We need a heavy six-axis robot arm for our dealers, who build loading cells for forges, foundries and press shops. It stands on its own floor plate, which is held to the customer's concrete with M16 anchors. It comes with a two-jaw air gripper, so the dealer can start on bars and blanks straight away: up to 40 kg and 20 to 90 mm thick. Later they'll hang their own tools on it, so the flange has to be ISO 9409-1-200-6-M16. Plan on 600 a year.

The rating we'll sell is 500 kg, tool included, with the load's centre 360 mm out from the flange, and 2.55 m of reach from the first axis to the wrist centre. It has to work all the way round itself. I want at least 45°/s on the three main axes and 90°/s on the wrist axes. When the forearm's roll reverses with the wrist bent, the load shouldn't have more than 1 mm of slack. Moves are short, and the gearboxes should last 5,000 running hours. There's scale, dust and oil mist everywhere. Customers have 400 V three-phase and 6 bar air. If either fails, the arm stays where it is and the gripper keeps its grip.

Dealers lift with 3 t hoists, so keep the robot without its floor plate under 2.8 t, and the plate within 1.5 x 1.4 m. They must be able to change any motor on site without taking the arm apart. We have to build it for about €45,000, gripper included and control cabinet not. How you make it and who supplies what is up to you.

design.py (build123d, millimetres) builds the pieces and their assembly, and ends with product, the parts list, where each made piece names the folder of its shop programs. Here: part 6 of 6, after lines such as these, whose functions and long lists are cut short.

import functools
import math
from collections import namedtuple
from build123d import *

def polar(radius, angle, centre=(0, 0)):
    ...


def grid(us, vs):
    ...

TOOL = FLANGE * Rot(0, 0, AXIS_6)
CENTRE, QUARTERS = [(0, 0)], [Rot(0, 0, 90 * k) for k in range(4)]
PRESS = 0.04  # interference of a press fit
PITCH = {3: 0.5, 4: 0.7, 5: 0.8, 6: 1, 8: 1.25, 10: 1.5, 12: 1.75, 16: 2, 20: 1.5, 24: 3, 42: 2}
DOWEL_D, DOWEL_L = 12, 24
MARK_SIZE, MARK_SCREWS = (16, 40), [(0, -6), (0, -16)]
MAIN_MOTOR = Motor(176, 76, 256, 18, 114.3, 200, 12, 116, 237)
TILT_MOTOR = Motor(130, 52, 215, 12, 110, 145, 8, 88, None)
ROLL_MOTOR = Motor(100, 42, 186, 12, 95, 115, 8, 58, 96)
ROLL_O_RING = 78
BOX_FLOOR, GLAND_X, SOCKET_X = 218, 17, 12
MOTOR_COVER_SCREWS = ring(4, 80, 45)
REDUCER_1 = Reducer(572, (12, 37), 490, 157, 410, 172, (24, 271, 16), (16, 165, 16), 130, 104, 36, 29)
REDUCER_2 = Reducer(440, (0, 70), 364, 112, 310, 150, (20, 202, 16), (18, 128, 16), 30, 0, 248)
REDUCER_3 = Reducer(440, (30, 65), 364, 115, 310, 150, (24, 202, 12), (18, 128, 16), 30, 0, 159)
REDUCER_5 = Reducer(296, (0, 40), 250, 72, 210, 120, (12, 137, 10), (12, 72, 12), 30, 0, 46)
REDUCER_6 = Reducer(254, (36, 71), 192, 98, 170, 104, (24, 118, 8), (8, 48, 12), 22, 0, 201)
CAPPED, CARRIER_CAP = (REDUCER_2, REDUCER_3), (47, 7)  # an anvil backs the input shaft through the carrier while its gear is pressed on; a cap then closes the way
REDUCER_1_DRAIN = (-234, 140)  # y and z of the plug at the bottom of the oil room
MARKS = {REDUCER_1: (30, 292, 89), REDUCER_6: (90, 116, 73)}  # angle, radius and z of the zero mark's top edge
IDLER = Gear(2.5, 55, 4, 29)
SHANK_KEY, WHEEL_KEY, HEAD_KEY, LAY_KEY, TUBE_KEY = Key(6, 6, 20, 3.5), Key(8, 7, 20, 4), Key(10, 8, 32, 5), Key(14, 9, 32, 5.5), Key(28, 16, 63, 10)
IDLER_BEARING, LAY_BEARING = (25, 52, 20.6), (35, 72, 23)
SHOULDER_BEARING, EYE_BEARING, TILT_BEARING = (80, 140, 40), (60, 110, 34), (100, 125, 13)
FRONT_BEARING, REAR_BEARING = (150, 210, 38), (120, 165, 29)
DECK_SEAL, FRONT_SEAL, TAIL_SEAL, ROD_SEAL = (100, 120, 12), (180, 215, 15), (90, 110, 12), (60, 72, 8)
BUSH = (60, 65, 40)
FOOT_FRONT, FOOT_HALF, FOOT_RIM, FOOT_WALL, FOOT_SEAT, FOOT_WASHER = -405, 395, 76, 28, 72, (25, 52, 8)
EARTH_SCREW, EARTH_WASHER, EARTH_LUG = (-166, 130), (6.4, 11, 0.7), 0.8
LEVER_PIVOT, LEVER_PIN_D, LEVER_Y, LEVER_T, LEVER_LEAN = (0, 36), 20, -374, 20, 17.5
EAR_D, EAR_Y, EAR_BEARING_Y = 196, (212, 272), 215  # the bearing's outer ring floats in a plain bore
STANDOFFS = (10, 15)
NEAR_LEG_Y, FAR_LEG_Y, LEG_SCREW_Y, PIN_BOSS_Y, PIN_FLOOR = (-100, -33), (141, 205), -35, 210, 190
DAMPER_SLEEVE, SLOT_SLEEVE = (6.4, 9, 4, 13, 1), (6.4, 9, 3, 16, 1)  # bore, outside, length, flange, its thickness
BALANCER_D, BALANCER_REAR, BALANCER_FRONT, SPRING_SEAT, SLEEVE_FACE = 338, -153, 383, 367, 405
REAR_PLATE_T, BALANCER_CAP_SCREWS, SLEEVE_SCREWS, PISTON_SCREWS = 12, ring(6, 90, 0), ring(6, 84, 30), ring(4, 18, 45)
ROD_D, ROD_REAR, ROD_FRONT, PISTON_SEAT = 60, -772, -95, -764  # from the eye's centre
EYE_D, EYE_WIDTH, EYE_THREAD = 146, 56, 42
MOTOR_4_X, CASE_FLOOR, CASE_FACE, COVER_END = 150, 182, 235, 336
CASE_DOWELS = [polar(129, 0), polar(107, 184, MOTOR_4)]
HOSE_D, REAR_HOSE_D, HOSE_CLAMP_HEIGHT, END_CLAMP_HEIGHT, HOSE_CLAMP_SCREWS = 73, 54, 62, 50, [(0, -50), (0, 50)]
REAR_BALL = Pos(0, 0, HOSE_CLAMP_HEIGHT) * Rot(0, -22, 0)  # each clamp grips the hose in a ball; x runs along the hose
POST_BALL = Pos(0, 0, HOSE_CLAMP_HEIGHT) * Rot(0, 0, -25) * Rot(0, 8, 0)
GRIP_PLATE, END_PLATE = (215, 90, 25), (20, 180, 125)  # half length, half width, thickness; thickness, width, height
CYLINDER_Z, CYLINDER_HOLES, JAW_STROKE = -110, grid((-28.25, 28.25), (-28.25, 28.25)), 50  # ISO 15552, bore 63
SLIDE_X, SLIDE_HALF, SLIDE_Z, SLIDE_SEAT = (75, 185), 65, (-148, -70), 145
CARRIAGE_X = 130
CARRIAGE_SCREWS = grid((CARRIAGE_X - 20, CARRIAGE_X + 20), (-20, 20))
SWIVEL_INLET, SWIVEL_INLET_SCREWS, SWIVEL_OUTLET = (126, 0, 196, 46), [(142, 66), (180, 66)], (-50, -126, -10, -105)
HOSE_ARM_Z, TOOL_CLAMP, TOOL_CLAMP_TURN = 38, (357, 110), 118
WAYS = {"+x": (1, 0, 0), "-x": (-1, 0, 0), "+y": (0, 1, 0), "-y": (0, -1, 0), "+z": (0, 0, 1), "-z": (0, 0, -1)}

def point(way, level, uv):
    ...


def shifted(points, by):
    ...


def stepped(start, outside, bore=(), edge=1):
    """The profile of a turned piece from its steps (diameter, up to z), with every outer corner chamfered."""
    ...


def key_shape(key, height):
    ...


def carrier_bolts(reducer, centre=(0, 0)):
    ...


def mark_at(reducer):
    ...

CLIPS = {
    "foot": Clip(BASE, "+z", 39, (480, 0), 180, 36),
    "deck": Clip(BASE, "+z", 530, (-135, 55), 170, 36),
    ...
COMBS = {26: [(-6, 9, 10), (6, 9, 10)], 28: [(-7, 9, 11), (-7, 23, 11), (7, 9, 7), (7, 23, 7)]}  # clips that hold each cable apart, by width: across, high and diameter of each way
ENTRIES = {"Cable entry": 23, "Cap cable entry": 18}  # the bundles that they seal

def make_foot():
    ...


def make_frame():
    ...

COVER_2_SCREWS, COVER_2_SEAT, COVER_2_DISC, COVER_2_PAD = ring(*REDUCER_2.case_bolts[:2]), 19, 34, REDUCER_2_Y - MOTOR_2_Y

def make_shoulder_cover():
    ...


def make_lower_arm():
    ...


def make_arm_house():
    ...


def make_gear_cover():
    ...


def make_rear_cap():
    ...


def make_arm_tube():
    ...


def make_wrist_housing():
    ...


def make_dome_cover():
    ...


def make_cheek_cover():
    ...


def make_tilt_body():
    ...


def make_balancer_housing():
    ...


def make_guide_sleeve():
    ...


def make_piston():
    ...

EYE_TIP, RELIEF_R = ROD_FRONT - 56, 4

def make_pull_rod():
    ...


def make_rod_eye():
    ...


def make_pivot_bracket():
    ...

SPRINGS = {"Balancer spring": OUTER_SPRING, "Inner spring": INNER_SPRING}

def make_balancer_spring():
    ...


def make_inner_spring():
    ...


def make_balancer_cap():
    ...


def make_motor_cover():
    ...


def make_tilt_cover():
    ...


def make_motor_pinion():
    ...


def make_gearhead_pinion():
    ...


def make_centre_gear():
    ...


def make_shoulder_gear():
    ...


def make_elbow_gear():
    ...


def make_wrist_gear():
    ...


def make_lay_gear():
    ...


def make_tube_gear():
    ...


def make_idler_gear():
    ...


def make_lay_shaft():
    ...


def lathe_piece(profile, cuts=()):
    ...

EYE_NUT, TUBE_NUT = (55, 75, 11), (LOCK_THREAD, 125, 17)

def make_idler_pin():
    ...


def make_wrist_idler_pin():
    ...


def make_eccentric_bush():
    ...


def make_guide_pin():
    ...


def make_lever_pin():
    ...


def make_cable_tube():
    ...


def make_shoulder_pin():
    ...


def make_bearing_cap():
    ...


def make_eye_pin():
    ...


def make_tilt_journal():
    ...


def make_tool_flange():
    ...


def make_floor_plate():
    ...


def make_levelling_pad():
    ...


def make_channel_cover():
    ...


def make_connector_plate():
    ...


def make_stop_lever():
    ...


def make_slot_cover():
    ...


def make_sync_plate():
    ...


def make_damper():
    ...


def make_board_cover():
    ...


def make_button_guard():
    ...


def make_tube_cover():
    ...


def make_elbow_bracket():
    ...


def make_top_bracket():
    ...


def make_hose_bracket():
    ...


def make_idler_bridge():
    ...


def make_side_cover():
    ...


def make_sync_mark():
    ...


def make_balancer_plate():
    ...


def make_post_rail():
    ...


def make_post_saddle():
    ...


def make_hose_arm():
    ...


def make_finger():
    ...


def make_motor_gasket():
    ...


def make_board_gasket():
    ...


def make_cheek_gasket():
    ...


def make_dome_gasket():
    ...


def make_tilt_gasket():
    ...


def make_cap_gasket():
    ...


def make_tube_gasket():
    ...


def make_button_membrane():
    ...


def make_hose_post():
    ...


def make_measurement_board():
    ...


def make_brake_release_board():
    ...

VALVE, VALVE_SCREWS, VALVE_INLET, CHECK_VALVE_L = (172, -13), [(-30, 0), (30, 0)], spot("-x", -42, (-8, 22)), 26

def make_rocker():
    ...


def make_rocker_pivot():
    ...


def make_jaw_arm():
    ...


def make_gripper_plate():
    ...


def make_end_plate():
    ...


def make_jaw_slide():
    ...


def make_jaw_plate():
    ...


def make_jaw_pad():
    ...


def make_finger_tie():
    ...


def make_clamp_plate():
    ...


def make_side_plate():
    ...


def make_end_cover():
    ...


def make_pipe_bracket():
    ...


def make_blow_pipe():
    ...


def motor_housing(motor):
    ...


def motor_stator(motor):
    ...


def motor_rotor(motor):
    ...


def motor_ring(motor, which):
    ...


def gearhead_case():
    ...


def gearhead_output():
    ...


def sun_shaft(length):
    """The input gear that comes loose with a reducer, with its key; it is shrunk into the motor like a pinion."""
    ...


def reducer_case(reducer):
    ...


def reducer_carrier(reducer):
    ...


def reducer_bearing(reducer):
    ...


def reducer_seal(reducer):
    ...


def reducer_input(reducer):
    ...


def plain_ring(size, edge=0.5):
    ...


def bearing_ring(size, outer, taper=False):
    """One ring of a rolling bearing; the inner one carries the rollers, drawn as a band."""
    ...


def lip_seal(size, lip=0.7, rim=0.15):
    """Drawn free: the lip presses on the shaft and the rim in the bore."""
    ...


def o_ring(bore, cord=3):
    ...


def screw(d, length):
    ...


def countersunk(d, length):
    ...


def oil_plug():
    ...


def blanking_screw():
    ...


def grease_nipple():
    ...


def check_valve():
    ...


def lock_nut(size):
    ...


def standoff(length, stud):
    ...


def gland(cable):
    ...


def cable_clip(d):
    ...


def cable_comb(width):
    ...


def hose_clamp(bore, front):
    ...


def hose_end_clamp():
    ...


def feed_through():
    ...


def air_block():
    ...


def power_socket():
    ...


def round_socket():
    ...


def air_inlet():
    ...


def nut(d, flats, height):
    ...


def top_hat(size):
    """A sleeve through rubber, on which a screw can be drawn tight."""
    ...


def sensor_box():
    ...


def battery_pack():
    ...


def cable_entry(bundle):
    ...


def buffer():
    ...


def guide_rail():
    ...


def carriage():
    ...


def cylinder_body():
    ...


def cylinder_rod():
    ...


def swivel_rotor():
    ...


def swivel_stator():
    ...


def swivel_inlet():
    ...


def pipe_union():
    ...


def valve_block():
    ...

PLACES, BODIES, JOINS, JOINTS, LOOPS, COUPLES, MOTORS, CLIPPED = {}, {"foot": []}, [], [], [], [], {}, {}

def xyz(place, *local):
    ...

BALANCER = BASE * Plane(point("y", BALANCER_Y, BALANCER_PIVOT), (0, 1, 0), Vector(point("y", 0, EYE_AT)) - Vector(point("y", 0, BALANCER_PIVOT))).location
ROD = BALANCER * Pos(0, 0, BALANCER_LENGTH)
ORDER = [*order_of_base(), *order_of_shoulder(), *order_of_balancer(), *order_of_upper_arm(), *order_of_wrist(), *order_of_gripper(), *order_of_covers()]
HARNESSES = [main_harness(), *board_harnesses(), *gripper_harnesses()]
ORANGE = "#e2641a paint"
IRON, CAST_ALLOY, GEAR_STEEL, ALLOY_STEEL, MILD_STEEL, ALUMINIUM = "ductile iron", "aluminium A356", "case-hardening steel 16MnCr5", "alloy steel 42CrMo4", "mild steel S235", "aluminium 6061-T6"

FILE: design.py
MADE = {
    name: {"folder": name.lower().replace(" ", "_"), "material": material, "finish": finish}
    for material, finish, names in (
        (IRON, ORANGE, ("Foot", "Frame", "Shoulder cover", "Lower arm", "Arm house", "Arm tube", "Wrist housing", "Tilt body", "Balancer housing", "Guide sleeve", "Pivot bracket")),
        (ALLOY_STEEL, ORANGE, ("Rod eye",)),
        (IRON, "cast iron", ("Piston",)),
        (CAST_ALLOY, ORANGE, ("Gear cover", "Rear cap", "Dome cover", "Cheek cover", "Tilt cover", "Motor cover", "Balancer cap")),
        (GEAR_STEEL, "ground steel", ("Motor pinion", "Idler gear", "Centre gear", "Shoulder gear", "Elbow gear", "Wrist gear", "Gearhead pinion", "Lay gear", "Lay shaft", "Tube gear")),
        (ALLOY_STEEL, "blackened steel", ("Idler pin", "Wrist idler pin", "Eccentric bush", "Guide pin", "Lever pin", "Shoulder pin", "Eye pin", "Tilt journal", "Tool flange", "Rocker pivot")),
        (ALLOY_STEEL, "chrome", ("Pull rod",)),
        ("spring steel", "black paint", tuple(SPRINGS)),
        (MILD_STEEL, "#8d8a84 paint", ("Floor plate",)),
        (MILD_STEEL, "zinc steel", ("Levelling pad", "Cable tube", "Channel cover", "Connector plate", "Idler bridge", "Sync mark", "Hose bracket", "Pipe bracket", "Post saddle")),
        ("wear steel 450 HB", "blackened steel", ("Rocker", "Jaw arm")),
        ("structural steel S355", "zinc steel", ("Stop lever",)),
        (MILD_STEEL, ORANGE, ("Bearing cap", "Balancer plate", "Sync plate", "Board cover", "Side cover", "Elbow bracket", "Top bracket")),
        (MILD_STEEL, "dark grey paint", ("Tube cover", "Button guard", "Hose arm")),
        (ALUMINIUM, "aluminium", ("Post rail", "Hose post", "Clamp plate", "Gripper plate", "End plate", "Jaw slide", "Finger", "Finger tie", "Jaw plate")),
        (ALUMINIUM, "dark grey paint", ("End cover",)),
        (ALUMINIUM, "grey paint", ("Side plate",)),
        (ALUMINIUM, "#6e6258 anodised aluminium", ("Jaw pad",)),
        ("stainless steel 304", "stainless steel", ("Blow pipe",)),
        ("rubber NBR", "black rubber", ("Damper", "Slot cover", "Button membrane", *(f"{kind} gasket" for kind in ("Motor", "Board", "Cheek", "Dome", "Tilt", "Cap", "Tube")))),
        ("FR4", "green plastic", ("Measurement board", "Brake release board")),
    )
    for name in names
}


def thread(d, start, end, male=False, pitch=None):
    return {"male": male, "d": d, "pitch": pitch or PITCH[d], "from": list(start), "to": list(end)}


def threads(way, level, points, d, depth):
    return [thread(d, point(way, level, uv), point(way, level - depth * sum(WAYS[way]), uv)) for uv in points]


def unit(name, material, finish, grams, tapped_holes=()):
    return {"bought": name, "material": material, "finish": finish, "grams": round(grams, 1), **({"threads": tapped_holes} if tapped_holes else {})}


def motor_pieces(kind, name, kg, tapped_holes=()):
    return {
        f"{kind} housing": unit(name, "aluminium", ORANGE, 290 * kg, tapped_holes),
        f"{kind} stator": unit(name, "electrical steel and copper", "copper", 210 * kg),
        f"{kind} rotor": unit(name, "steel and magnets", "steel", 300 * kg),
        f"{kind} front bearing": unit(name, "bearing steel", "ground steel", 200),
        f"{kind} rear bearing": unit(name, "bearing steel", "ground steel", 100),
        f"{kind} brake": unit(name, "steel", "blackened steel", 140 * kg),
        f"{kind} resolver": unit(name, "steel and copper", "brass", 230),
    }


def reducer_pieces(axis, size, torque, kg, finish="steel"):
    """For the same life of 6000 hours, torque goes with speed to the power of -0.3."""
    name = f"{'hollow ' * bool(size.bore)}cycloidal reducer {size.ratio}:1, {torque} N m at 15 rpm, {round(torque * 3 ** 0.3, -2):.0f} N m at 5 rpm, with angular-contact main bearings"
    name += ", and its input gear to fit to the motor" * (size is REDUCER_6)
    d, in_case = size.carrier_bolts[2], threads("-z", 0, COVER_2_SCREWS, 10, 20) * (size is REDUCER_2)
    in_case += threads("-y", REDUCER_1_DRAIN[0], [(0, REDUCER_1_DRAIN[1])], 20, 16) * (size is REDUCER_1)
    in_case += [thread(4, xyz(mark_at(size), *uv), xyz(mark_at(size), *uv, -8)) for uv in MARK_SCREWS if size in MARKS]
    return {
        f"Reducer {axis} case": unit(name, "steel", finish, 1000 * kg[0], in_case),
        f"Reducer {axis} carrier": unit(name, "hardened steel", "steel", 1000 * kg[1], threads("+z", size.length, carrier_bolts(size), d, 2 * d - 2) * (size is not REDUCER_5)),
        f"Reducer {axis} input": unit(name, "hardened steel", "ground steel", 1000 * kg[2]),
        f"Reducer {axis} main bearing": unit(name, "bearing steel", "ground steel", 1000 * kg[3]),
        f"Reducer {axis} seal": unit(name, "rubber NBR", "black rubber", size.carrier_d / 3),
    }


def bearing_pieces(kind, name, size, grams):
    name = f"{name}, {size[0]} x {size[1]} x {size[2]}"
    return {f"{kind} bearing {side} ring": unit(name, "bearing steel 100Cr6", "ground steel", grams * share) for side, share in (("outer", 0.38), ("inner", 0.62))}


MADE["Rod eye"]["threads"] = [thread(EYE_THREAD, (0, 0, EYE_TIP), (0, 0, ROD_FRONT - 2 * RELIEF_R), True), *threads("+z", EYE_D / 2, CENTRE, 6, 18)]
MADE["Pull rod"]["threads"] = [thread(EYE_THREAD, (0, 0, ROD_FRONT), (0, 0, EYE_TIP - 3))] + threads("-z", ROD_REAR, PISTON_SCREWS, 12, 26)
GEARHEAD, GUIDE, CYLINDER = "two-stage planetary gearbox 20:1, frame 140, 650 N m, 1100 N m peak, 3 arcmin, with its sun gear to fit to the motor", "roller profile rail 30, 380 long, with two carriages, each 39 kN and 1060 N m", "tandem air cylinder ISO 15552, 63 x 50, with push-in fittings, 3550 N at 6 bar"
SWIVEL = "through-bore rotary union with slip ring, bore 231, one air way for 10 bar and four tracks of 2 A"
PIECES = {
    **MADE,
    **motor_pieces("Main motor", "AC servo motor 400 V 7.5 kW, 36 N m, 110 N m peak, 3500 rpm at most, with 24 V brake and resolver", 27,
                   threads("+z", MAIN_MOTOR.length, MOTOR_COVER_SCREWS, 5, 10) + threads("-y", -MAIN_MOTOR.side / 2, grid((-GLAND_X, GLAND_X), [MAIN_MOTOR.socket]), 20, 10)),
    **motor_pieces("Tilt motor", "AC servo motor 400 V 4.2 kW, 20 N m, 55 N m peak, 3500 rpm at most, with 24 V brake and resolver", 15),
    **motor_pieces("Roll motor", "AC servo motor 400 V 2.5 kW, 8 N m, 24 N m peak, 6000 rpm at most, with 24 V brake and resolver", 5.5),
    **reducer_pieces(1, REDUCER_1, 6500, (75, 95, 4, 3), ORANGE),
    **reducer_pieces(2, REDUCER_2, 9000, (52, 78, 1, 2.5)),
    **reducer_pieces(3, REDUCER_3, 9000, (41, 78, 1, 2.5)),
    **reducer_pieces(5, REDUCER_5, 3700, (15, 26, 0.7, 1)),
    **reducer_pieces(6, REDUCER_6, 1600, (9, 12, 0.4, 0.8), ORANGE),
    "Gearhead case": unit(GEARHEAD, "steel", "blackened steel", 5400),
    "Gearhead output": unit(GEARHEAD, "hardened steel", "ground steel", 2700),
    "Gearhead sun": unit(GEARHEAD, "hardened steel", "ground steel", 350),
    **bearing_pieces("Idler", "double-row ball bearing 3205", IDLER_BEARING, 180),
    **bearing_pieces("Lay", "spherical roller bearing 22207", LAY_BEARING, 440),
    **bearing_pieces("Front", "taper roller bearing 32930", FRONT_BEARING, 3900),
    **bearing_pieces("Rear", "taper roller bearing 32924", REAR_BEARING, 1800),
    **bearing_pieces("Shoulder", "sealed spherical roller bearing BS2-2216-2RS", SHOULDER_BEARING, 2400),
    **bearing_pieces("Eye", "sealed spherical roller bearing BS2-2212-2RS/C3", EYE_BEARING, 1300),  # both rings are tight, so it has the larger clearance
    **bearing_pieces("Tilt", "sealed ball bearing 61820", TILT_BEARING, 310),
    **{f"{kind} seal": unit("shaft seal {} x {} x {}, NBR".format(*size), "rubber NBR", "black rubber", size[0] * size[2] / 14) for kind, size in (("Deck", DECK_SEAL), ("Front", FRONT_SEAL), ("Tail", TAIL_SEAL), ("Rod", ROD_SEAL))},
    "Carrier cap": unit("sealing end cap {} x {}, NBR on steel".format(*CARRIER_CAP), "rubber NBR", "black rubber", 14),
    "Main motor O-ring": {"bought": "ORING 121x3"},
    "Tilt motor O-ring": {"bought": "ORING 117x3"},
    "Roll motor O-ring": {"bought": f"ORING {ROLL_O_RING}x3"},
    "Bush": unit("wrapped composite bush 60 x 65 x 40", "steel, bronze and PTFE", "bronze", 150),
    "Idler spacer": unit("support ring 25 x 32 x 4", "steel", "ground steel", 10),
    "Shoulder spacer": unit("spacer ring 80 x 98 x 5", "steel", "ground steel", 98),
    "Foot washer": unit("heavy washer 25 x 52 x 8", "steel", "zinc steel", 100),
    "Eye nut": unit("lock nut KMK 11, M55x2", "steel", "steel", 165, [thread(EYE_NUT[0], (0, 0, 0), (0, 0, EYE_NUT[2]), pitch=2)]),
    "Tube nut": unit("lock nut KMK 19, M95x2", "steel", "steel", 660, [thread(TUBE_NUT[0], (0, 0, 0), (0, 0, TUBE_NUT[2]), pitch=2)]),
    **{f"{kind} key": unit(f"round-ended feather key, {key.width} x {key.height}, {key.length} long", "steel C45", "steel", key.width * key.height * key.length / 135) for kind, key in (("Pinion", SHANK_KEY), ("Gear", WHEEL_KEY), ("Gearhead", HEAD_KEY), ("Lay", LAY_KEY), ("Tube", TUBE_KEY))},
    "Earth screw": {"bought": "ISO4762 M6x12", "finish": "zinc steel"},
    "Earth lock washer": unit("serrated lock washer for M6, 6.4 x 11 x 0.7", "spring steel", "zinc steel", 0.3),
    "Clip nut": {"bought": "ISO4032 M6", "finish": "zinc steel"},
    "Clamp nut": {"bought": "ISO4032 M8", "finish": "zinc steel"},
    "Blanking screw": {"bought": "ISO4026 M12x12", "finish": ORANGE},
    "Grease nipple": unit("grease nipple DIN 71412 A, M6", "steel", "zinc steel", 3, [thread(6, (0, 0, 0), (0, 0, -5.5), True)]),
    "Damper sleeve": unit("flanged compression limiter 6.4 x 9 x 4", "steel", "zinc steel", 2),
    "Slot cover sleeve": unit("flanged compression limiter 6.4 x 9 x 3", "steel", "zinc steel", 2),
    "Dowel": {"bought": f"ISO2338 {DOWEL_D}x{DOWEL_L}"},
    "Jaw pin": unit(f"hardened dowel pin {DOWEL_D} m6 x {DOWEL_L}, steel, ISO 8734", "hardened steel", "ground steel", 21),
    **{name: unit("screw plug DIN908 M20x1.5, steel, hexagon socket 10", MILD_STEEL, finish, 42, [thread(20, (0, 0, 0), (0, 0, -14), True)]) for name, finish in (("Oil plug", "zinc steel"), ("Painted oil plug", ORANGE))},
    "Wrist buffer": unit("rubber stop buffer 30 x 12, stud M8", "rubber on steel", "black rubber", 25, [thread(8, (0, 0, 0), (0, 0, -10), True)]),
    **{f"{kind} gland": unit(f"brass EMC cable gland M20 x 1.5, cable {d} mm, IP68", "brass", ORANGE, 45, [thread(20, (0, 0, 0), (0, 0, -8), True)]) for kind, d in (("Power", 11), ("Signal", 7))},
    **{f"Cable clip {d}": unit(f"P-clip {d} mm, rubber-lined steel, M6", "zinc steel", "zinc steel", 6 + d / 2) for d in sorted({clip.d for clip in CLIPS.values()} - set(COMBS))},
    **{f"Cable clip {width}": unit(f"split cable clamp, {len(ways)} ways, M6", "PA6", finish, 12) for (width, ways), finish in zip(COMBS.items(), ("black plastic", ORANGE))},
    "Cable feed-through": unit("split flanged cable feed-through with strain relief, for a 24 mm bundle", "PA6", ORANGE, 170),
    "Air block": unit("air junction block with two elbow fittings, 8 mm tube", "steel", "zinc steel", 1300),
    "Pipe union": unit("bulkhead union M16x1.5, cutting ring for 8 mm pipe to 6 mm push-in", "brass", "nickel", 60, [thread(16, (0, 0, 0), (0, 0, -20), True, 1.5)]),
    **{name: unit(f"split cable entry for a 50 mm hole, IP67, with gel that closes round and between the cables of a {d} mm bundle", "rubber EPDM", "black rubber", 32) for name, d in ENTRIES.items()},
    "Power socket": unit("heavy-duty panel socket, 24 pins and a leading PE terminal, with screen bar, 500 V 16 A", "aluminium", "grey paint", 260),
    "Signal socket": unit("M23 panel socket, 19 pins, 63 V 8 A", "brass", "nickel", 70),
    "Air inlet": unit("bulkhead push-in fitting M16x1.5, 8 mm tube", "brass", "nickel", 50, [thread(16, (0, 0, 0), (0, 0, -16), True, 1.5)]),
    "Air inlet nut": unit("bulkhead nut M16x1.5", "brass", "nickel", 18, [thread(16, (0, 0, 0), (0, 0, 8), pitch=1.5)]),
    "Sensor box": unit("two-port M12 junction box for the user's sensors, 24 V, with caps", "PBT", ORANGE, 220),
    "Battery": unit("primary lithium backup pack 3.6 V 8.5 Ah with fuse and leads", "plastic", "blue plastic", 70),
    "Cover standoff": unit("hexagon standoff M3 x 10, tapped through", "brass", "brass", 2, [thread(3, (0, 0, 0), (0, 0, STANDOFFS[0]))]),
    "Board standoff": unit("male-female hexagon standoff M3 x 15 + 6", "brass", "brass", 3, [thread(3, (0, 0, 0), (0, 0, -6), True), thread(3, (0, 0, STANDOFFS[1]), (0, 0, STANDOFFS[1] - 8))]),
    "Hose clamp": unit("conduit clamp with cable star, for 54 mm conduit", "PA6", "black plastic", 360),
    "Post clamp": unit("conduit clamp with ball joint, joining 73 to 54 mm conduit", "PA6", "black plastic", 310),
    "Hose end clamp": unit("conduit end clamp with ball joint, cable star and M8 inserts, for 73 mm conduit", "PA6", "black plastic", 440, threads("-z", 0, HOSE_CLAMP_SCREWS, 8, 20)),
    "Swivel rotor": unit(SWIVEL, "aluminium", "black anodised aluminium", 600),
    "Swivel stator": unit(SWIVEL, "aluminium", "black anodised aluminium", 400),
    "Swivel inlet": unit(SWIVEL, "aluminium", "aluminium", 330, threads("+z", HOSE_ARM_Z, SWIVEL_INLET_SCREWS, 8, 14)),
    "Guide rail": unit(GUIDE, "hardened steel", "ground steel", 1700),
    "Guide carriage": unit(GUIDE, "hardened steel", "steel", 900, threads("+z", 45, shifted(CARRIAGE_SCREWS, (-CARRIAGE_X, 0)), 8, 14)),
    "Cylinder body": unit(CYLINDER, "aluminium", "#26282a paint", 2900, threads("-z", 0, CYLINDER_HOLES, 8, 18)),
    "Cylinder rod": unit(CYLINDER, "stainless steel", "stainless steel", 1000, threads("-z", SLIDE_X[1] - GRIP_PLATE[0], CENTRE, 12, 24)),
    "Valve": unit("5/2 poppet solenoid valve 24 V 2 W on a base with pressure switch, M8 socket, silencers and push-in fittings", "aluminium", "aluminium", 280, [thread(10, xyz(VALVE_INLET), xyz(VALVE_INLET, 0, 0, -8.5), pitch=1)]),
    "Non-return valve": unit("non-return valve, M10x1 to 8 mm push-in", "brass", "nickel", 25, [thread(10, (0, 0, 0), (0, 0, -7), True, 1)]),
    **{
        name: {"bought": f"{standard} {name.split()[-1]}", "finish": finish}
        for kind, standard, finish in (("Screw", "ISO4762", "zinc steel"), ("Painted screw", "ISO4762", ORANGE), ("Countersunk screw", "ISO10642", "zinc steel"))
        for name in PLACES if name.startswith(kind)
    },
    "Screw M24x140": unit("socket cap screw M24 x 140, class 8.8", "steel", "zinc steel", 640, [thread(24, (0, 0, -80), (0, 0, -140), True)]),
}

# Rated and peak torque in N m, and degrees a second. Rated is the lesser of motor x ratio x 0.85 and what the gearing
# bears at the axis's mean speed, which for axes 2 and 3 is under 5 rpm. Peak is limited by the gearing: a cycloidal
# reducer bears 2.5 times its rating at 15 rpm. With 500 kg held out level, weight asks 10.6 kN m of axis 3 and, less the
# balancer's share (7.5 kN m at 40 degrees, 14.3 at 85), 12.4 of axis 2 leaning forward and 14.3 stretched out backward.
RATINGS = {1: (6400, 16000, 75), 2: (12500, 22500, 50), 3: (11500, 22500, 55), 4: (3600, 6000, 100), 5: (3490, 8500, 100), 6: (1360, 4000, 160)}


def copies(name, piece):
    return [place * piece for place in PLACES[name]]


if __name__ == "__main__":
    assembly = Compound(children=[
        *copies("Foot", make_foot()),  # Foot
        *copies("Frame", make_frame()),  # Frame
        *copies("Shoulder cover", make_shoulder_cover()),  # Shoulder cover
        *copies("Lower arm", make_lower_arm()),  # Lower arm
        *copies("Arm house", make_arm_house()),  # Arm house
        *copies("Arm tube", make_arm_tube()),  # Arm tube
        *copies("Wrist housing", make_wrist_housing()),  # Wrist housing
        *copies("Tilt body", make_tilt_body()),  # Tilt body
        *copies("Balancer housing", make_balancer_housing()),  # Balancer housing
        *copies("Guide sleeve", make_guide_sleeve()),  # Guide sleeve
        *copies("Rod eye", make_rod_eye()),  # Rod eye
        *copies("Pivot bracket", make_pivot_bracket()),  # Pivot bracket
        *copies("Piston", make_piston()),  # Piston
        *copies("Gear cover", make_gear_cover()),  # Gear cover
        *copies("Rear cap", make_rear_cap()),  # Rear cap
        *copies("Dome cover", make_dome_cover()),  # Dome cover
        *copies("Cheek cover", make_cheek_cover()),  # Cheek cover
        *copies("Tilt cover", make_tilt_cover()),  # Tilt cover
        *copies("Motor cover", make_motor_cover()),  # Motor cover
        *copies("Balancer cap", make_balancer_cap()),  # Balancer cap
        *copies("Motor pinion", make_motor_pinion()),  # Motor pinion
        *copies("Idler gear", make_idler_gear()),  # Idler gear
        *copies("Centre gear", make_centre_gear()),  # Centre gear
        *copies("Shoulder gear", make_shoulder_gear()),  # Shoulder gear
        *copies("Elbow gear", make_elbow_gear()),  # Elbow gear
        *copies("Wrist gear", make_wrist_gear()),  # Wrist gear
        *copies("Gearhead pinion", make_gearhead_pinion()),  # Gearhead pinion
        *copies("Lay gear", make_lay_gear()),  # Lay gear
        *copies("Lay shaft", make_lay_shaft()),  # Lay shaft
        *copies("Tube gear", make_tube_gear()),  # Tube gear
        *copies("Idler pin", make_idler_pin()),  # Idler pin
        *copies("Wrist idler pin", make_wrist_idler_pin()),  # Wrist idler pin
        *copies("Eccentric bush", make_eccentric_bush()),  # Eccentric bush
        *copies("Guide pin", make_guide_pin()),  # Guide pin
        *copies("Lever pin", make_lever_pin()),  # Lever pin
        *copies("Shoulder pin", make_shoulder_pin()),  # Shoulder pin
        *copies("Eye pin", make_eye_pin()),  # Eye pin
        *copies("Tilt journal", make_tilt_journal()),  # Tilt journal
        *copies("Tool flange", make_tool_flange()),  # Tool flange
        *copies("Rocker pivot", make_rocker_pivot()),  # Rocker pivot
        *copies("Pull rod", make_pull_rod()),  # Pull rod
        *copies("Balancer spring", make_balancer_spring()),  # Balancer spring
        *copies("Inner spring", make_inner_spring()),  # Inner spring
        *copies("Floor plate", make_floor_plate()),  # Floor plate
        *copies("Levelling pad", make_levelling_pad()),  # Levelling pad
        *copies("Stop lever", make_stop_lever()),  # Stop lever
        *copies("Cable tube", make_cable_tube()),  # Cable tube
        *copies("Channel cover", make_channel_cover()),  # Channel cover
        *copies("Connector plate", make_connector_plate()),  # Connector plate
        *copies("Idler bridge", make_idler_bridge()),  # Idler bridge
        *copies("Sync mark", make_sync_mark()),  # Sync mark
        *copies("Side cover", make_side_cover()),  # Side cover
        *copies("Hose arm", make_hose_arm()),  # Hose arm
        *copies("Post saddle", make_post_saddle()),  # Post saddle
        *copies("Rocker", make_rocker()),  # Rocker
        *copies("Jaw arm", make_jaw_arm()),  # Jaw arm
        *copies("Bearing cap", make_bearing_cap()),  # Bearing cap
        *copies("Balancer plate", make_balancer_plate()),  # Balancer plate
        *copies("Sync plate", make_sync_plate()),  # Sync plate
        *copies("Board cover", make_board_cover()),  # Board cover
        *copies("Elbow bracket", make_elbow_bracket()),  # Elbow bracket
        *copies("Top bracket", make_top_bracket()),  # Top bracket
        *copies("Tube cover", make_tube_cover()),  # Tube cover
        *copies("Button guard", make_button_guard()),  # Button guard
        *copies("Post rail", make_post_rail()),  # Post rail
        *copies("Hose post", make_hose_post()),  # Hose post
        *copies("Gripper plate", make_gripper_plate()),  # Gripper plate
        *copies("Jaw slide", make_jaw_slide()),  # Jaw slide

        *copies("Finger", make_finger()),  # Finger
        *copies("Jaw pad", make_jaw_pad()),  # Jaw pad
        *copies("End plate", make_end_plate()),  # End plate
        *copies("End cover", make_end_cover()),  # End cover
        *copies("Side plate", make_side_plate()),  # Side plate
        *copies("Jaw plate", make_jaw_plate()),  # Jaw plate
        *copies("Finger tie", make_finger_tie()),  # Finger tie
        *copies("Clamp plate", make_clamp_plate()),  # Clamp plate
        *copies("Hose bracket", make_hose_bracket()),  # Hose bracket
        *copies("Pipe bracket", make_pipe_bracket()),  # Pipe bracket
        *copies("Blow pipe", make_blow_pipe()),  # Blow pipe
        *copies("Damper", make_damper()),  # Damper
        *copies("Slot cover", make_slot_cover()),  # Slot cover
        *copies("Button membrane", make_button_membrane()),  # Button membrane
        *copies("Motor gasket", make_motor_gasket()),  # Motor gasket
        *copies("Board gasket", make_board_gasket()),  # Board gasket
        *copies("Cheek gasket", make_cheek_gasket()),  # Cheek gasket
        *copies("Dome gasket", make_dome_gasket()),  # Dome gasket
        *copies("Tilt gasket", make_tilt_gasket()),  # Tilt gasket
        *copies("Cap gasket", make_cap_gasket()),  # Cap gasket
        *copies("Tube gasket", make_tube_gasket()),  # Tube gasket
        *copies("Measurement board", make_measurement_board()),  # Measurement board
        *copies("Brake release board", make_brake_release_board()),  # Brake release board
        *copies("Main motor housing", motor_housing(MAIN_MOTOR)),  # Main motor housing
        *copies("Main motor stator", motor_stator(MAIN_MOTOR)),  # Main motor stator
        *copies("Main motor rotor", motor_rotor(MAIN_MOTOR)),  # Main motor rotor
        *copies("Main motor front bearing", motor_ring(MAIN_MOTOR, "front")),  # Main motor front bearing
        *copies("Main motor rear bearing", motor_ring(MAIN_MOTOR, "rear")),  # Main motor rear bearing
        *copies("Main motor brake", motor_ring(MAIN_MOTOR, "brake")),  # Main motor brake
        *copies("Main motor resolver", motor_ring(MAIN_MOTOR, "resolver")),  # Main motor resolver
        *copies("Tilt motor housing", motor_housing(TILT_MOTOR)),  # Tilt motor housing
        *copies("Tilt motor stator", motor_stator(TILT_MOTOR)),  # Tilt motor stator
        *copies("Tilt motor rotor", motor_rotor(TILT_MOTOR)),  # Tilt motor rotor
        *copies("Tilt motor front bearing", motor_ring(TILT_MOTOR, "front")),  # Tilt motor front bearing
        *copies("Tilt motor rear bearing", motor_ring(TILT_MOTOR, "rear")),  # Tilt motor rear bearing
        *copies("Tilt motor brake", motor_ring(TILT_MOTOR, "brake")),  # Tilt motor brake
        *copies("Tilt motor resolver", motor_ring(TILT_MOTOR, "resolver")),  # Tilt motor resolver
        *copies("Roll motor housing", motor_housing(ROLL_MOTOR)),  # Roll motor housing
        *copies("Roll motor stator", motor_stator(ROLL_MOTOR)),  # Roll motor stator
        *copies("Roll motor rotor", motor_rotor(ROLL_MOTOR)),  # Roll motor rotor
        *copies("Roll motor front bearing", motor_ring(ROLL_MOTOR, "front")),  # Roll motor front bearing
        *copies("Roll motor rear bearing", motor_ring(ROLL_MOTOR, "rear")),  # Roll motor rear bearing
        *copies("Roll motor brake", motor_ring(ROLL_MOTOR, "brake")),  # Roll motor brake
        *copies("Roll motor resolver", motor_ring(ROLL_MOTOR, "resolver")),  # Roll motor resolver
        *copies("Main motor O-ring", o_ring(121)),  # Main motor O-ring
        *copies("Tilt motor O-ring", o_ring(117)),  # Tilt motor O-ring
        *copies("Roll motor O-ring", o_ring(ROLL_O_RING)),  # Roll motor O-ring
        *copies("Reducer 1 case", reducer_case(REDUCER_1)),  # Reducer 1 case
        *copies("Reducer 1 carrier", reducer_carrier(REDUCER_1)),  # Reducer 1 carrier
        *copies("Reducer 1 input", reducer_input(REDUCER_1)),  # Reducer 1 input
        *copies("Reducer 1 main bearing", reducer_bearing(REDUCER_1)),  # Reducer 1 main bearing
        *copies("Reducer 1 seal", reducer_seal(REDUCER_1)),  # Reducer 1 seal
        *copies("Reducer 2 case", reducer_case(REDUCER_2)),  # Reducer 2 case
        *copies("Reducer 2 carrier", reducer_carrier(REDUCER_2)),  # Reducer 2 carrier
        *copies("Reducer 2 input", reducer_input(REDUCER_2)),  # Reducer 2 input
        *copies("Reducer 2 main bearing", reducer_bearing(REDUCER_2)),  # Reducer 2 main bearing
        *copies("Reducer 2 seal", reducer_seal(REDUCER_2)),  # Reducer 2 seal
        *copies("Reducer 3 case", reducer_case(REDUCER_3)),  # Reducer 3 case
        *copies("Reducer 3 carrier", reducer_carrier(REDUCER_3)),  # Reducer 3 carrier
        *copies("Reducer 3 input", reducer_input(REDUCER_3)),  # Reducer 3 input
        *copies("Reducer 3 main bearing", reducer_bearing(REDUCER_3)),  # Reducer 3 main bearing
        *copies("Reducer 3 seal", reducer_seal(REDUCER_3)),  # Reducer 3 seal
        *copies("Reducer 5 case", reducer_case(REDUCER_5)),  # Reducer 5 case
        *copies("Reducer 5 carrier", reducer_carrier(REDUCER_5)),  # Reducer 5 carrier
        *copies("Reducer 5 input", reducer_input(REDUCER_5)),  # Reducer 5 input
        *copies("Reducer 5 main bearing", reducer_bearing(REDUCER_5)),  # Reducer 5 main bearing
        *copies("Reducer 5 seal", reducer_seal(REDUCER_5)),  # Reducer 5 seal
        *copies("Reducer 6 case", reducer_case(REDUCER_6)),  # Reducer 6 case
        *copies("Reducer 6 carrier", reducer_carrier(REDUCER_6)),  # Reducer 6 carrier
        *copies("Reducer 6 input", sun_shaft(50)),  # Reducer 6 input
        *copies("Reducer 6 main bearing", reducer_bearing(REDUCER_6)),  # Reducer 6 main bearing
        *copies("Reducer 6 seal", reducer_seal(REDUCER_6)),  # Reducer 6 seal
        *copies("Idler bearing outer ring", bearing_ring(IDLER_BEARING, True)),  # Idler bearing outer ring
        *copies("Idler bearing inner ring", bearing_ring(IDLER_BEARING, False)),  # Idler bearing inner ring
        *copies("Lay bearing outer ring", bearing_ring(LAY_BEARING, True)),  # Lay bearing outer ring
        *copies("Lay bearing inner ring", bearing_ring(LAY_BEARING, False)),  # Lay bearing inner ring
        *copies("Shoulder bearing outer ring", bearing_ring(SHOULDER_BEARING, True)),  # Shoulder bearing outer ring
        *copies("Shoulder bearing inner ring", bearing_ring(SHOULDER_BEARING, False)),  # Shoulder bearing inner ring
        *copies("Eye bearing outer ring", bearing_ring(EYE_BEARING, True)),  # Eye bearing outer ring
        *copies("Eye bearing inner ring", bearing_ring(EYE_BEARING, False)),  # Eye bearing inner ring
        *copies("Tilt bearing outer ring", bearing_ring(TILT_BEARING, True)),  # Tilt bearing outer ring
        *copies("Tilt bearing inner ring", bearing_ring(TILT_BEARING, False)),  # Tilt bearing inner ring
        *copies("Front bearing outer ring", bearing_ring(FRONT_BEARING, True, taper=True)),  # Front bearing outer ring
        *copies("Front bearing inner ring", bearing_ring(FRONT_BEARING, False, taper=True)),  # Front bearing inner ring
        *copies("Rear bearing outer ring", bearing_ring(REAR_BEARING, True, taper=True)),  # Rear bearing outer ring
        *copies("Rear bearing inner ring", bearing_ring(REAR_BEARING, False, taper=True)),  # Rear bearing inner ring
        *copies("Deck seal", lip_seal(DECK_SEAL)),  # Deck seal
        *copies("Front seal", lip_seal(FRONT_SEAL)),  # Front seal
        *copies("Tail seal", lip_seal(TAIL_SEAL)),  # Tail seal
        *copies("Rod seal", lip_seal(ROD_SEAL)),  # Rod seal
        *copies("Carrier cap", lathe_piece(stepped(0, [(CARRIER_CAP[0] + 0.2, CARRIER_CAP[1])], [(CARRIER_CAP[0] - 4, CARRIER_CAP[1] - 2), (0, CARRIER_CAP[1])], 0.5))),  # Carrier cap
        *copies("Gearhead case", gearhead_case()),  # Gearhead case
        *copies("Gearhead output", gearhead_output()),  # Gearhead output
        *copies("Gearhead sun", sun_shaft(42)),  # Gearhead sun
        *copies("Bush", plain_ring((BUSH[0], BUSH[1] + PRESS, BUSH[2]))),  # Bush
        *copies("Idler spacer", plain_ring((25.2, 32, IDLER.lo))),  # Idler spacer
        *copies("Shoulder spacer", plain_ring((80.2, 98, EAR_BEARING_Y - PIN_BOSS_Y))),  # Shoulder spacer
        *copies("Foot washer", plain_ring(FOOT_WASHER)),  # Foot washer
        *copies("Eye nut", lock_nut(EYE_NUT)),  # Eye nut
        *copies("Tube nut", lock_nut(TUBE_NUT)),  # Tube nut
        *copies("Pinion key", key_shape(SHANK_KEY, SHANK_KEY.height)),  # Pinion key
        *copies("Gear key", key_shape(WHEEL_KEY, WHEEL_KEY.height)),  # Gear key
        *copies("Gearhead key", key_shape(HEAD_KEY, HEAD_KEY.height)),  # Gearhead key
        *copies("Lay key", key_shape(LAY_KEY, LAY_KEY.height)),  # Lay key
        *copies("Tube key", key_shape(TUBE_KEY, TUBE_KEY.height)),  # Tube key
        *copies("Dowel", lathe_piece(stepped(0, [(DOWEL_D, DOWEL_L)]))),  # Dowel
        *copies("Jaw pin", lathe_piece(stepped(0, [(DOWEL_D, DOWEL_L)]))),  # Jaw pin
        *copies("Oil plug", oil_plug()),  # Oil plug
        *copies("Painted oil plug", oil_plug()),  # Painted oil plug
        *copies("Blanking screw", blanking_screw()),  # Blanking screw
        *copies("Grease nipple", grease_nipple()),  # Grease nipple
        *copies("Wrist buffer", buffer()),  # Wrist buffer
        *copies("Power gland", gland(11.1)),  # Power gland
        *copies("Signal gland", gland(7.3)),  # Signal gland
        *copies("Power socket", power_socket()),  # Power socket
        *copies("Signal socket", round_socket()),  # Signal socket
        *copies("Air inlet", air_inlet()),  # Air inlet
        *copies("Air inlet nut", nut(16, 24, 8)),  # Air inlet nut
        *copies("Battery", battery_pack()),  # Battery
        *copies("Cover standoff", standoff(STANDOFFS[0], 0)),  # Cover standoff
        *copies("Board standoff", standoff(STANDOFFS[1], 6)),  # Board standoff
        *copies("Hose clamp", hose_clamp(REAR_BALL, REAR_HOSE_D)),  # Hose clamp
        *copies("Post clamp", hose_clamp(POST_BALL, HOSE_D)),  # Post clamp
        *copies("Hose end clamp", hose_end_clamp()),  # Hose end clamp
        *copies("Swivel rotor", swivel_rotor()),  # Swivel rotor
        *copies("Swivel stator", swivel_stator()),  # Swivel stator
        *copies("Swivel inlet", swivel_inlet()),  # Swivel inlet
        *copies("Cable feed-through", feed_through()),  # Cable feed-through
        *copies("Air block", air_block()),  # Air block
        *copies("Pipe union", pipe_union()),  # Pipe union
        *copies("Guide rail", guide_rail()),  # Guide rail
        *copies("Guide carriage", carriage()),  # Guide carriage
        *copies("Cylinder body", cylinder_body()),  # Cylinder body
        *copies("Cylinder rod", cylinder_rod()),  # Cylinder rod
        *copies("Valve", valve_block()),  # Valve
        *copies("Non-return valve", check_valve()),  # Non-return valve
        *copies("Cable entry", cable_entry(ENTRIES["Cable entry"])),  # Cable entry
        *copies("Cap cable entry", cable_entry(ENTRIES["Cap cable entry"])),  # Cap cable entry
        *copies("Earth screw", screw(6, 12)),  # Earth screw
        *copies("Earth lock washer", plain_ring(EARTH_WASHER, 0)),  # Earth lock washer
        *copies("Clip nut", nut(6, 10, 5.2)),  # Clip nut
        *copies("Clamp nut", nut(8, 13, 6.8)),  # Clamp nut
        *copies("Damper sleeve", top_hat(DAMPER_SLEEVE)),  # Damper sleeve
        *copies("Slot cover sleeve", top_hat(SLOT_SLEEVE)),  # Slot cover sleeve
        *copies("Sensor box", sensor_box()),  # Sensor box
        *copies("Cable clip 13", cable_clip(13)),  # Cable clip 13
        *copies("Cable clip 18", cable_clip(18)),  # Cable clip 18
        *copies("Cable clip 24", cable_clip(24)),  # Cable clip 24
        *copies("Cable clip 26", cable_comb(26)),  # Cable clip 26
        *copies("Cable clip 28", cable_comb(28)),  # Cable clip 28
        *copies("Cable clip 32", cable_clip(32)),  # Cable clip 32
        *copies("Cable clip 36", cable_clip(36)),  # Cable clip 36
        *copies("Screw M3x8", screw(3, 8)),  # Screw M3x8
        *copies("Screw M4x8", screw(4, 8)),  # Screw M4x8
        *copies("Screw M5x40", screw(5, 40)),  # Screw M5x40
        *copies("Screw M6x10", screw(6, 10)),  # Screw M6x10
        *copies("Screw M6x12", screw(6, 12)),  # Screw M6x12
        *copies("Screw M6x16", screw(6, 16)),  # Screw M6x16
        *copies("Screw M6x45", screw(6, 45)),  # Screw M6x45
        *copies("Screw M8x20", screw(8, 20)),  # Screw M8x20
        *copies("Screw M8x25", screw(8, 25)),  # Screw M8x25
        *copies("Screw M8x30", screw(8, 30)),  # Screw M8x30
        *copies("Screw M8x35", screw(8, 35)),  # Screw M8x35
        *copies("Screw M8x55", screw(8, 55)),  # Screw M8x55
        *copies("Screw M8x75", screw(8, 75)),  # Screw M8x75
        *copies("Screw M8x90", screw(8, 90)),  # Screw M8x90
        *copies("Screw M8x100", screw(8, 100)),  # Screw M8x100
        *copies("Screw M10x25", screw(10, 25)),  # Screw M10x25
        *copies("Screw M10x30", screw(10, 30)),  # Screw M10x30
        *copies("Screw M10x40", screw(10, 40)),  # Screw M10x40
        *copies("Screw M10x45", screw(10, 45)),  # Screw M10x45
        *copies("Screw M10x55", screw(10, 55)),  # Screw M10x55
        *copies("Screw M12x30", screw(12, 30)),  # Screw M12x30
        *copies("Screw M12x40", screw(12, 40)),  # Screw M12x40
        *copies("Screw M12x55", screw(12, 55)),  # Screw M12x55
        *copies("Screw M12x60", screw(12, 60)),  # Screw M12x60
        *copies("Screw M12x90", screw(12, 90)),  # Screw M12x90
        *copies("Screw M12x110", screw(12, 110)),  # Screw M12x110
        *copies("Screw M16x50", screw(16, 50)),  # Screw M16x50
        *copies("Screw M16x60", screw(16, 60)),  # Screw M16x60
        *copies("Screw M16x80", screw(16, 80)),  # Screw M16x80
        *copies("Screw M24x140", screw(24, 140)),  # Screw M24x140
        *copies("Painted screw M5x10", screw(5, 10)),  # Painted screw M5x10
        *copies("Painted screw M5x16", screw(5, 16)),  # Painted screw M5x16
        *copies("Painted screw M6x16", screw(6, 16)),  # Painted screw M6x16
        *copies("Painted screw M6x20", screw(6, 20)),  # Painted screw M6x20
        *copies("Painted screw M6x25", screw(6, 25)),  # Painted screw M6x25
        *copies("Painted screw M8x16", screw(8, 16)),  # Painted screw M8x16
        *copies("Painted screw M8x25", screw(8, 25)),  # Painted screw M8x25
        *copies("Painted screw M8x40", screw(8, 40)),  # Painted screw M8x40
        *copies("Painted screw M8x60", screw(8, 60)),  # Painted screw M8x60
        *copies("Painted screw M10x30", screw(10, 30)),  # Painted screw M10x30
        *copies("Painted screw M10x35", screw(10, 35)),  # Painted screw M10x35
        *copies("Painted screw M12x35", screw(12, 35)),  # Painted screw M12x35
        *copies("Painted screw M12x40", screw(12, 40)),  # Painted screw M12x40
        *copies("Painted screw M16x50", screw(16, 50)),  # Painted screw M16x50
        *copies("Painted screw M16x60", screw(16, 60)),  # Painted screw M16x60
        *copies("Painted screw M16x80", screw(16, 80)),  # Painted screw M16x80
        *copies("Countersunk screw M8x25", countersunk(8, 25)),  # Countersunk screw M8x25
        *copies("Countersunk screw M8x50", countersunk(8, 50)),  # Countersunk screw M8x50
        *copies("Countersunk screw M10x60", countersunk(10, 60)),  # Countersunk screw M10x60
        *copies("Countersunk screw M12x40", countersunk(12, 40)),  # Countersunk screw M12x40
    ])

    product = {
        "name": "Six-axis industrial robot, 500 kg at 2.55 m, with two-jaw gripper",
        "yearly": 600,
        "pieces": PIECES,
        "bodies": BODIES,
        "joins": JOINS,
        "joints": sorted(JOINTS, key=lambda joint: not joint["name"].startswith("axis")),
        "couples": COUPLES,
        "loops": [{"between": ["rod", "lower arm"], "at": xyz(ROD), "axis": [0, 1, 0]}, *LOOPS],
        "springs": [{"copy": f"{name}-1", "from": ["balancer", xyz(BALANCER, 0, 0, SPRING_SEAT)], "to": ["rod", xyz(ROD, 0, 0, size.seat)]} for name, size in SPRINGS.items()],
        "followers": [{"joint": "stop lever", "between": ["Stop lever-1", "Frame-1"], "pushed": True}],
        "stops": [{"joint": "stop lever", "at": angle, "between": ["Stop lever-1", "Foot-1"]} for angle in (0, 2 * LEVER_LEAN)],
        "drives": [
            *({"joint": f"axis {axis}", "by": MOTORS[axis]["by"], "rated": rated, "peak": peak, "speed": speed, "brake": True} for axis, (rated, peak, speed) in RATINGS.items()),
            {"joint": "jaw 1", "by": ["Cylinder body-1", "Cylinder rod-1"], "rated": 2800, "peak": 3000, "speed": 150},
        ],
        "tools": [{"on": "Tool flange-1", "at": xyz(TOOL, 0, 0, -360), "payload_kg": 500}],  # the flange's rating, tool included
        "tolerances": {  # the dowels that line up the lay shaft's two bearings
            name: {"datums": [point(way, face, polar(129, 50))], "features": [{"at": point(way, face - 5 * sum(WAYS[way]), at), "size": "H7", "position": 0.1} for at in CASE_DOWELS]}
            for name, way, face in (("Arm house", "+x", CASE_FACE), ("Gear cover", "-z", CASE_FACE))
        },
        "harnesses": HARNESSES,
        "order": ORDER,
        "show": [
            {"move": {"axis 1": 25, "axis 2": 80, "axis 3": -45, "axis 5": -32, "axis 6": -65}, "seconds": 1.8},
            {"move": {"jaw 1": 45}, "seconds": 0.4},
            {"move": {"axis 1": -80, "axis 2": 50, "axis 3": -60, "axis 4": -60, "axis 5": -50, "axis 6": 40}, "seconds": 1.6},
            {"move": {"axis 1": -155, "axis 2": 75, "axis 3": -40, "axis 4": 0, "axis 5": -32, "axis 6": 115}, "seconds": 1.3},
            {"move": {"jaw 1": 0}, "seconds": 0.4},
            {"move": {f"axis {axis}": 0 for axis in RATINGS}, "seconds": 2.2},
        ],
        "stands": False,
        "mounted": ["Floor plate-1"],
        "spec": {"grams": 2450000 + 715000 + 55000, "volts": 400},
    }
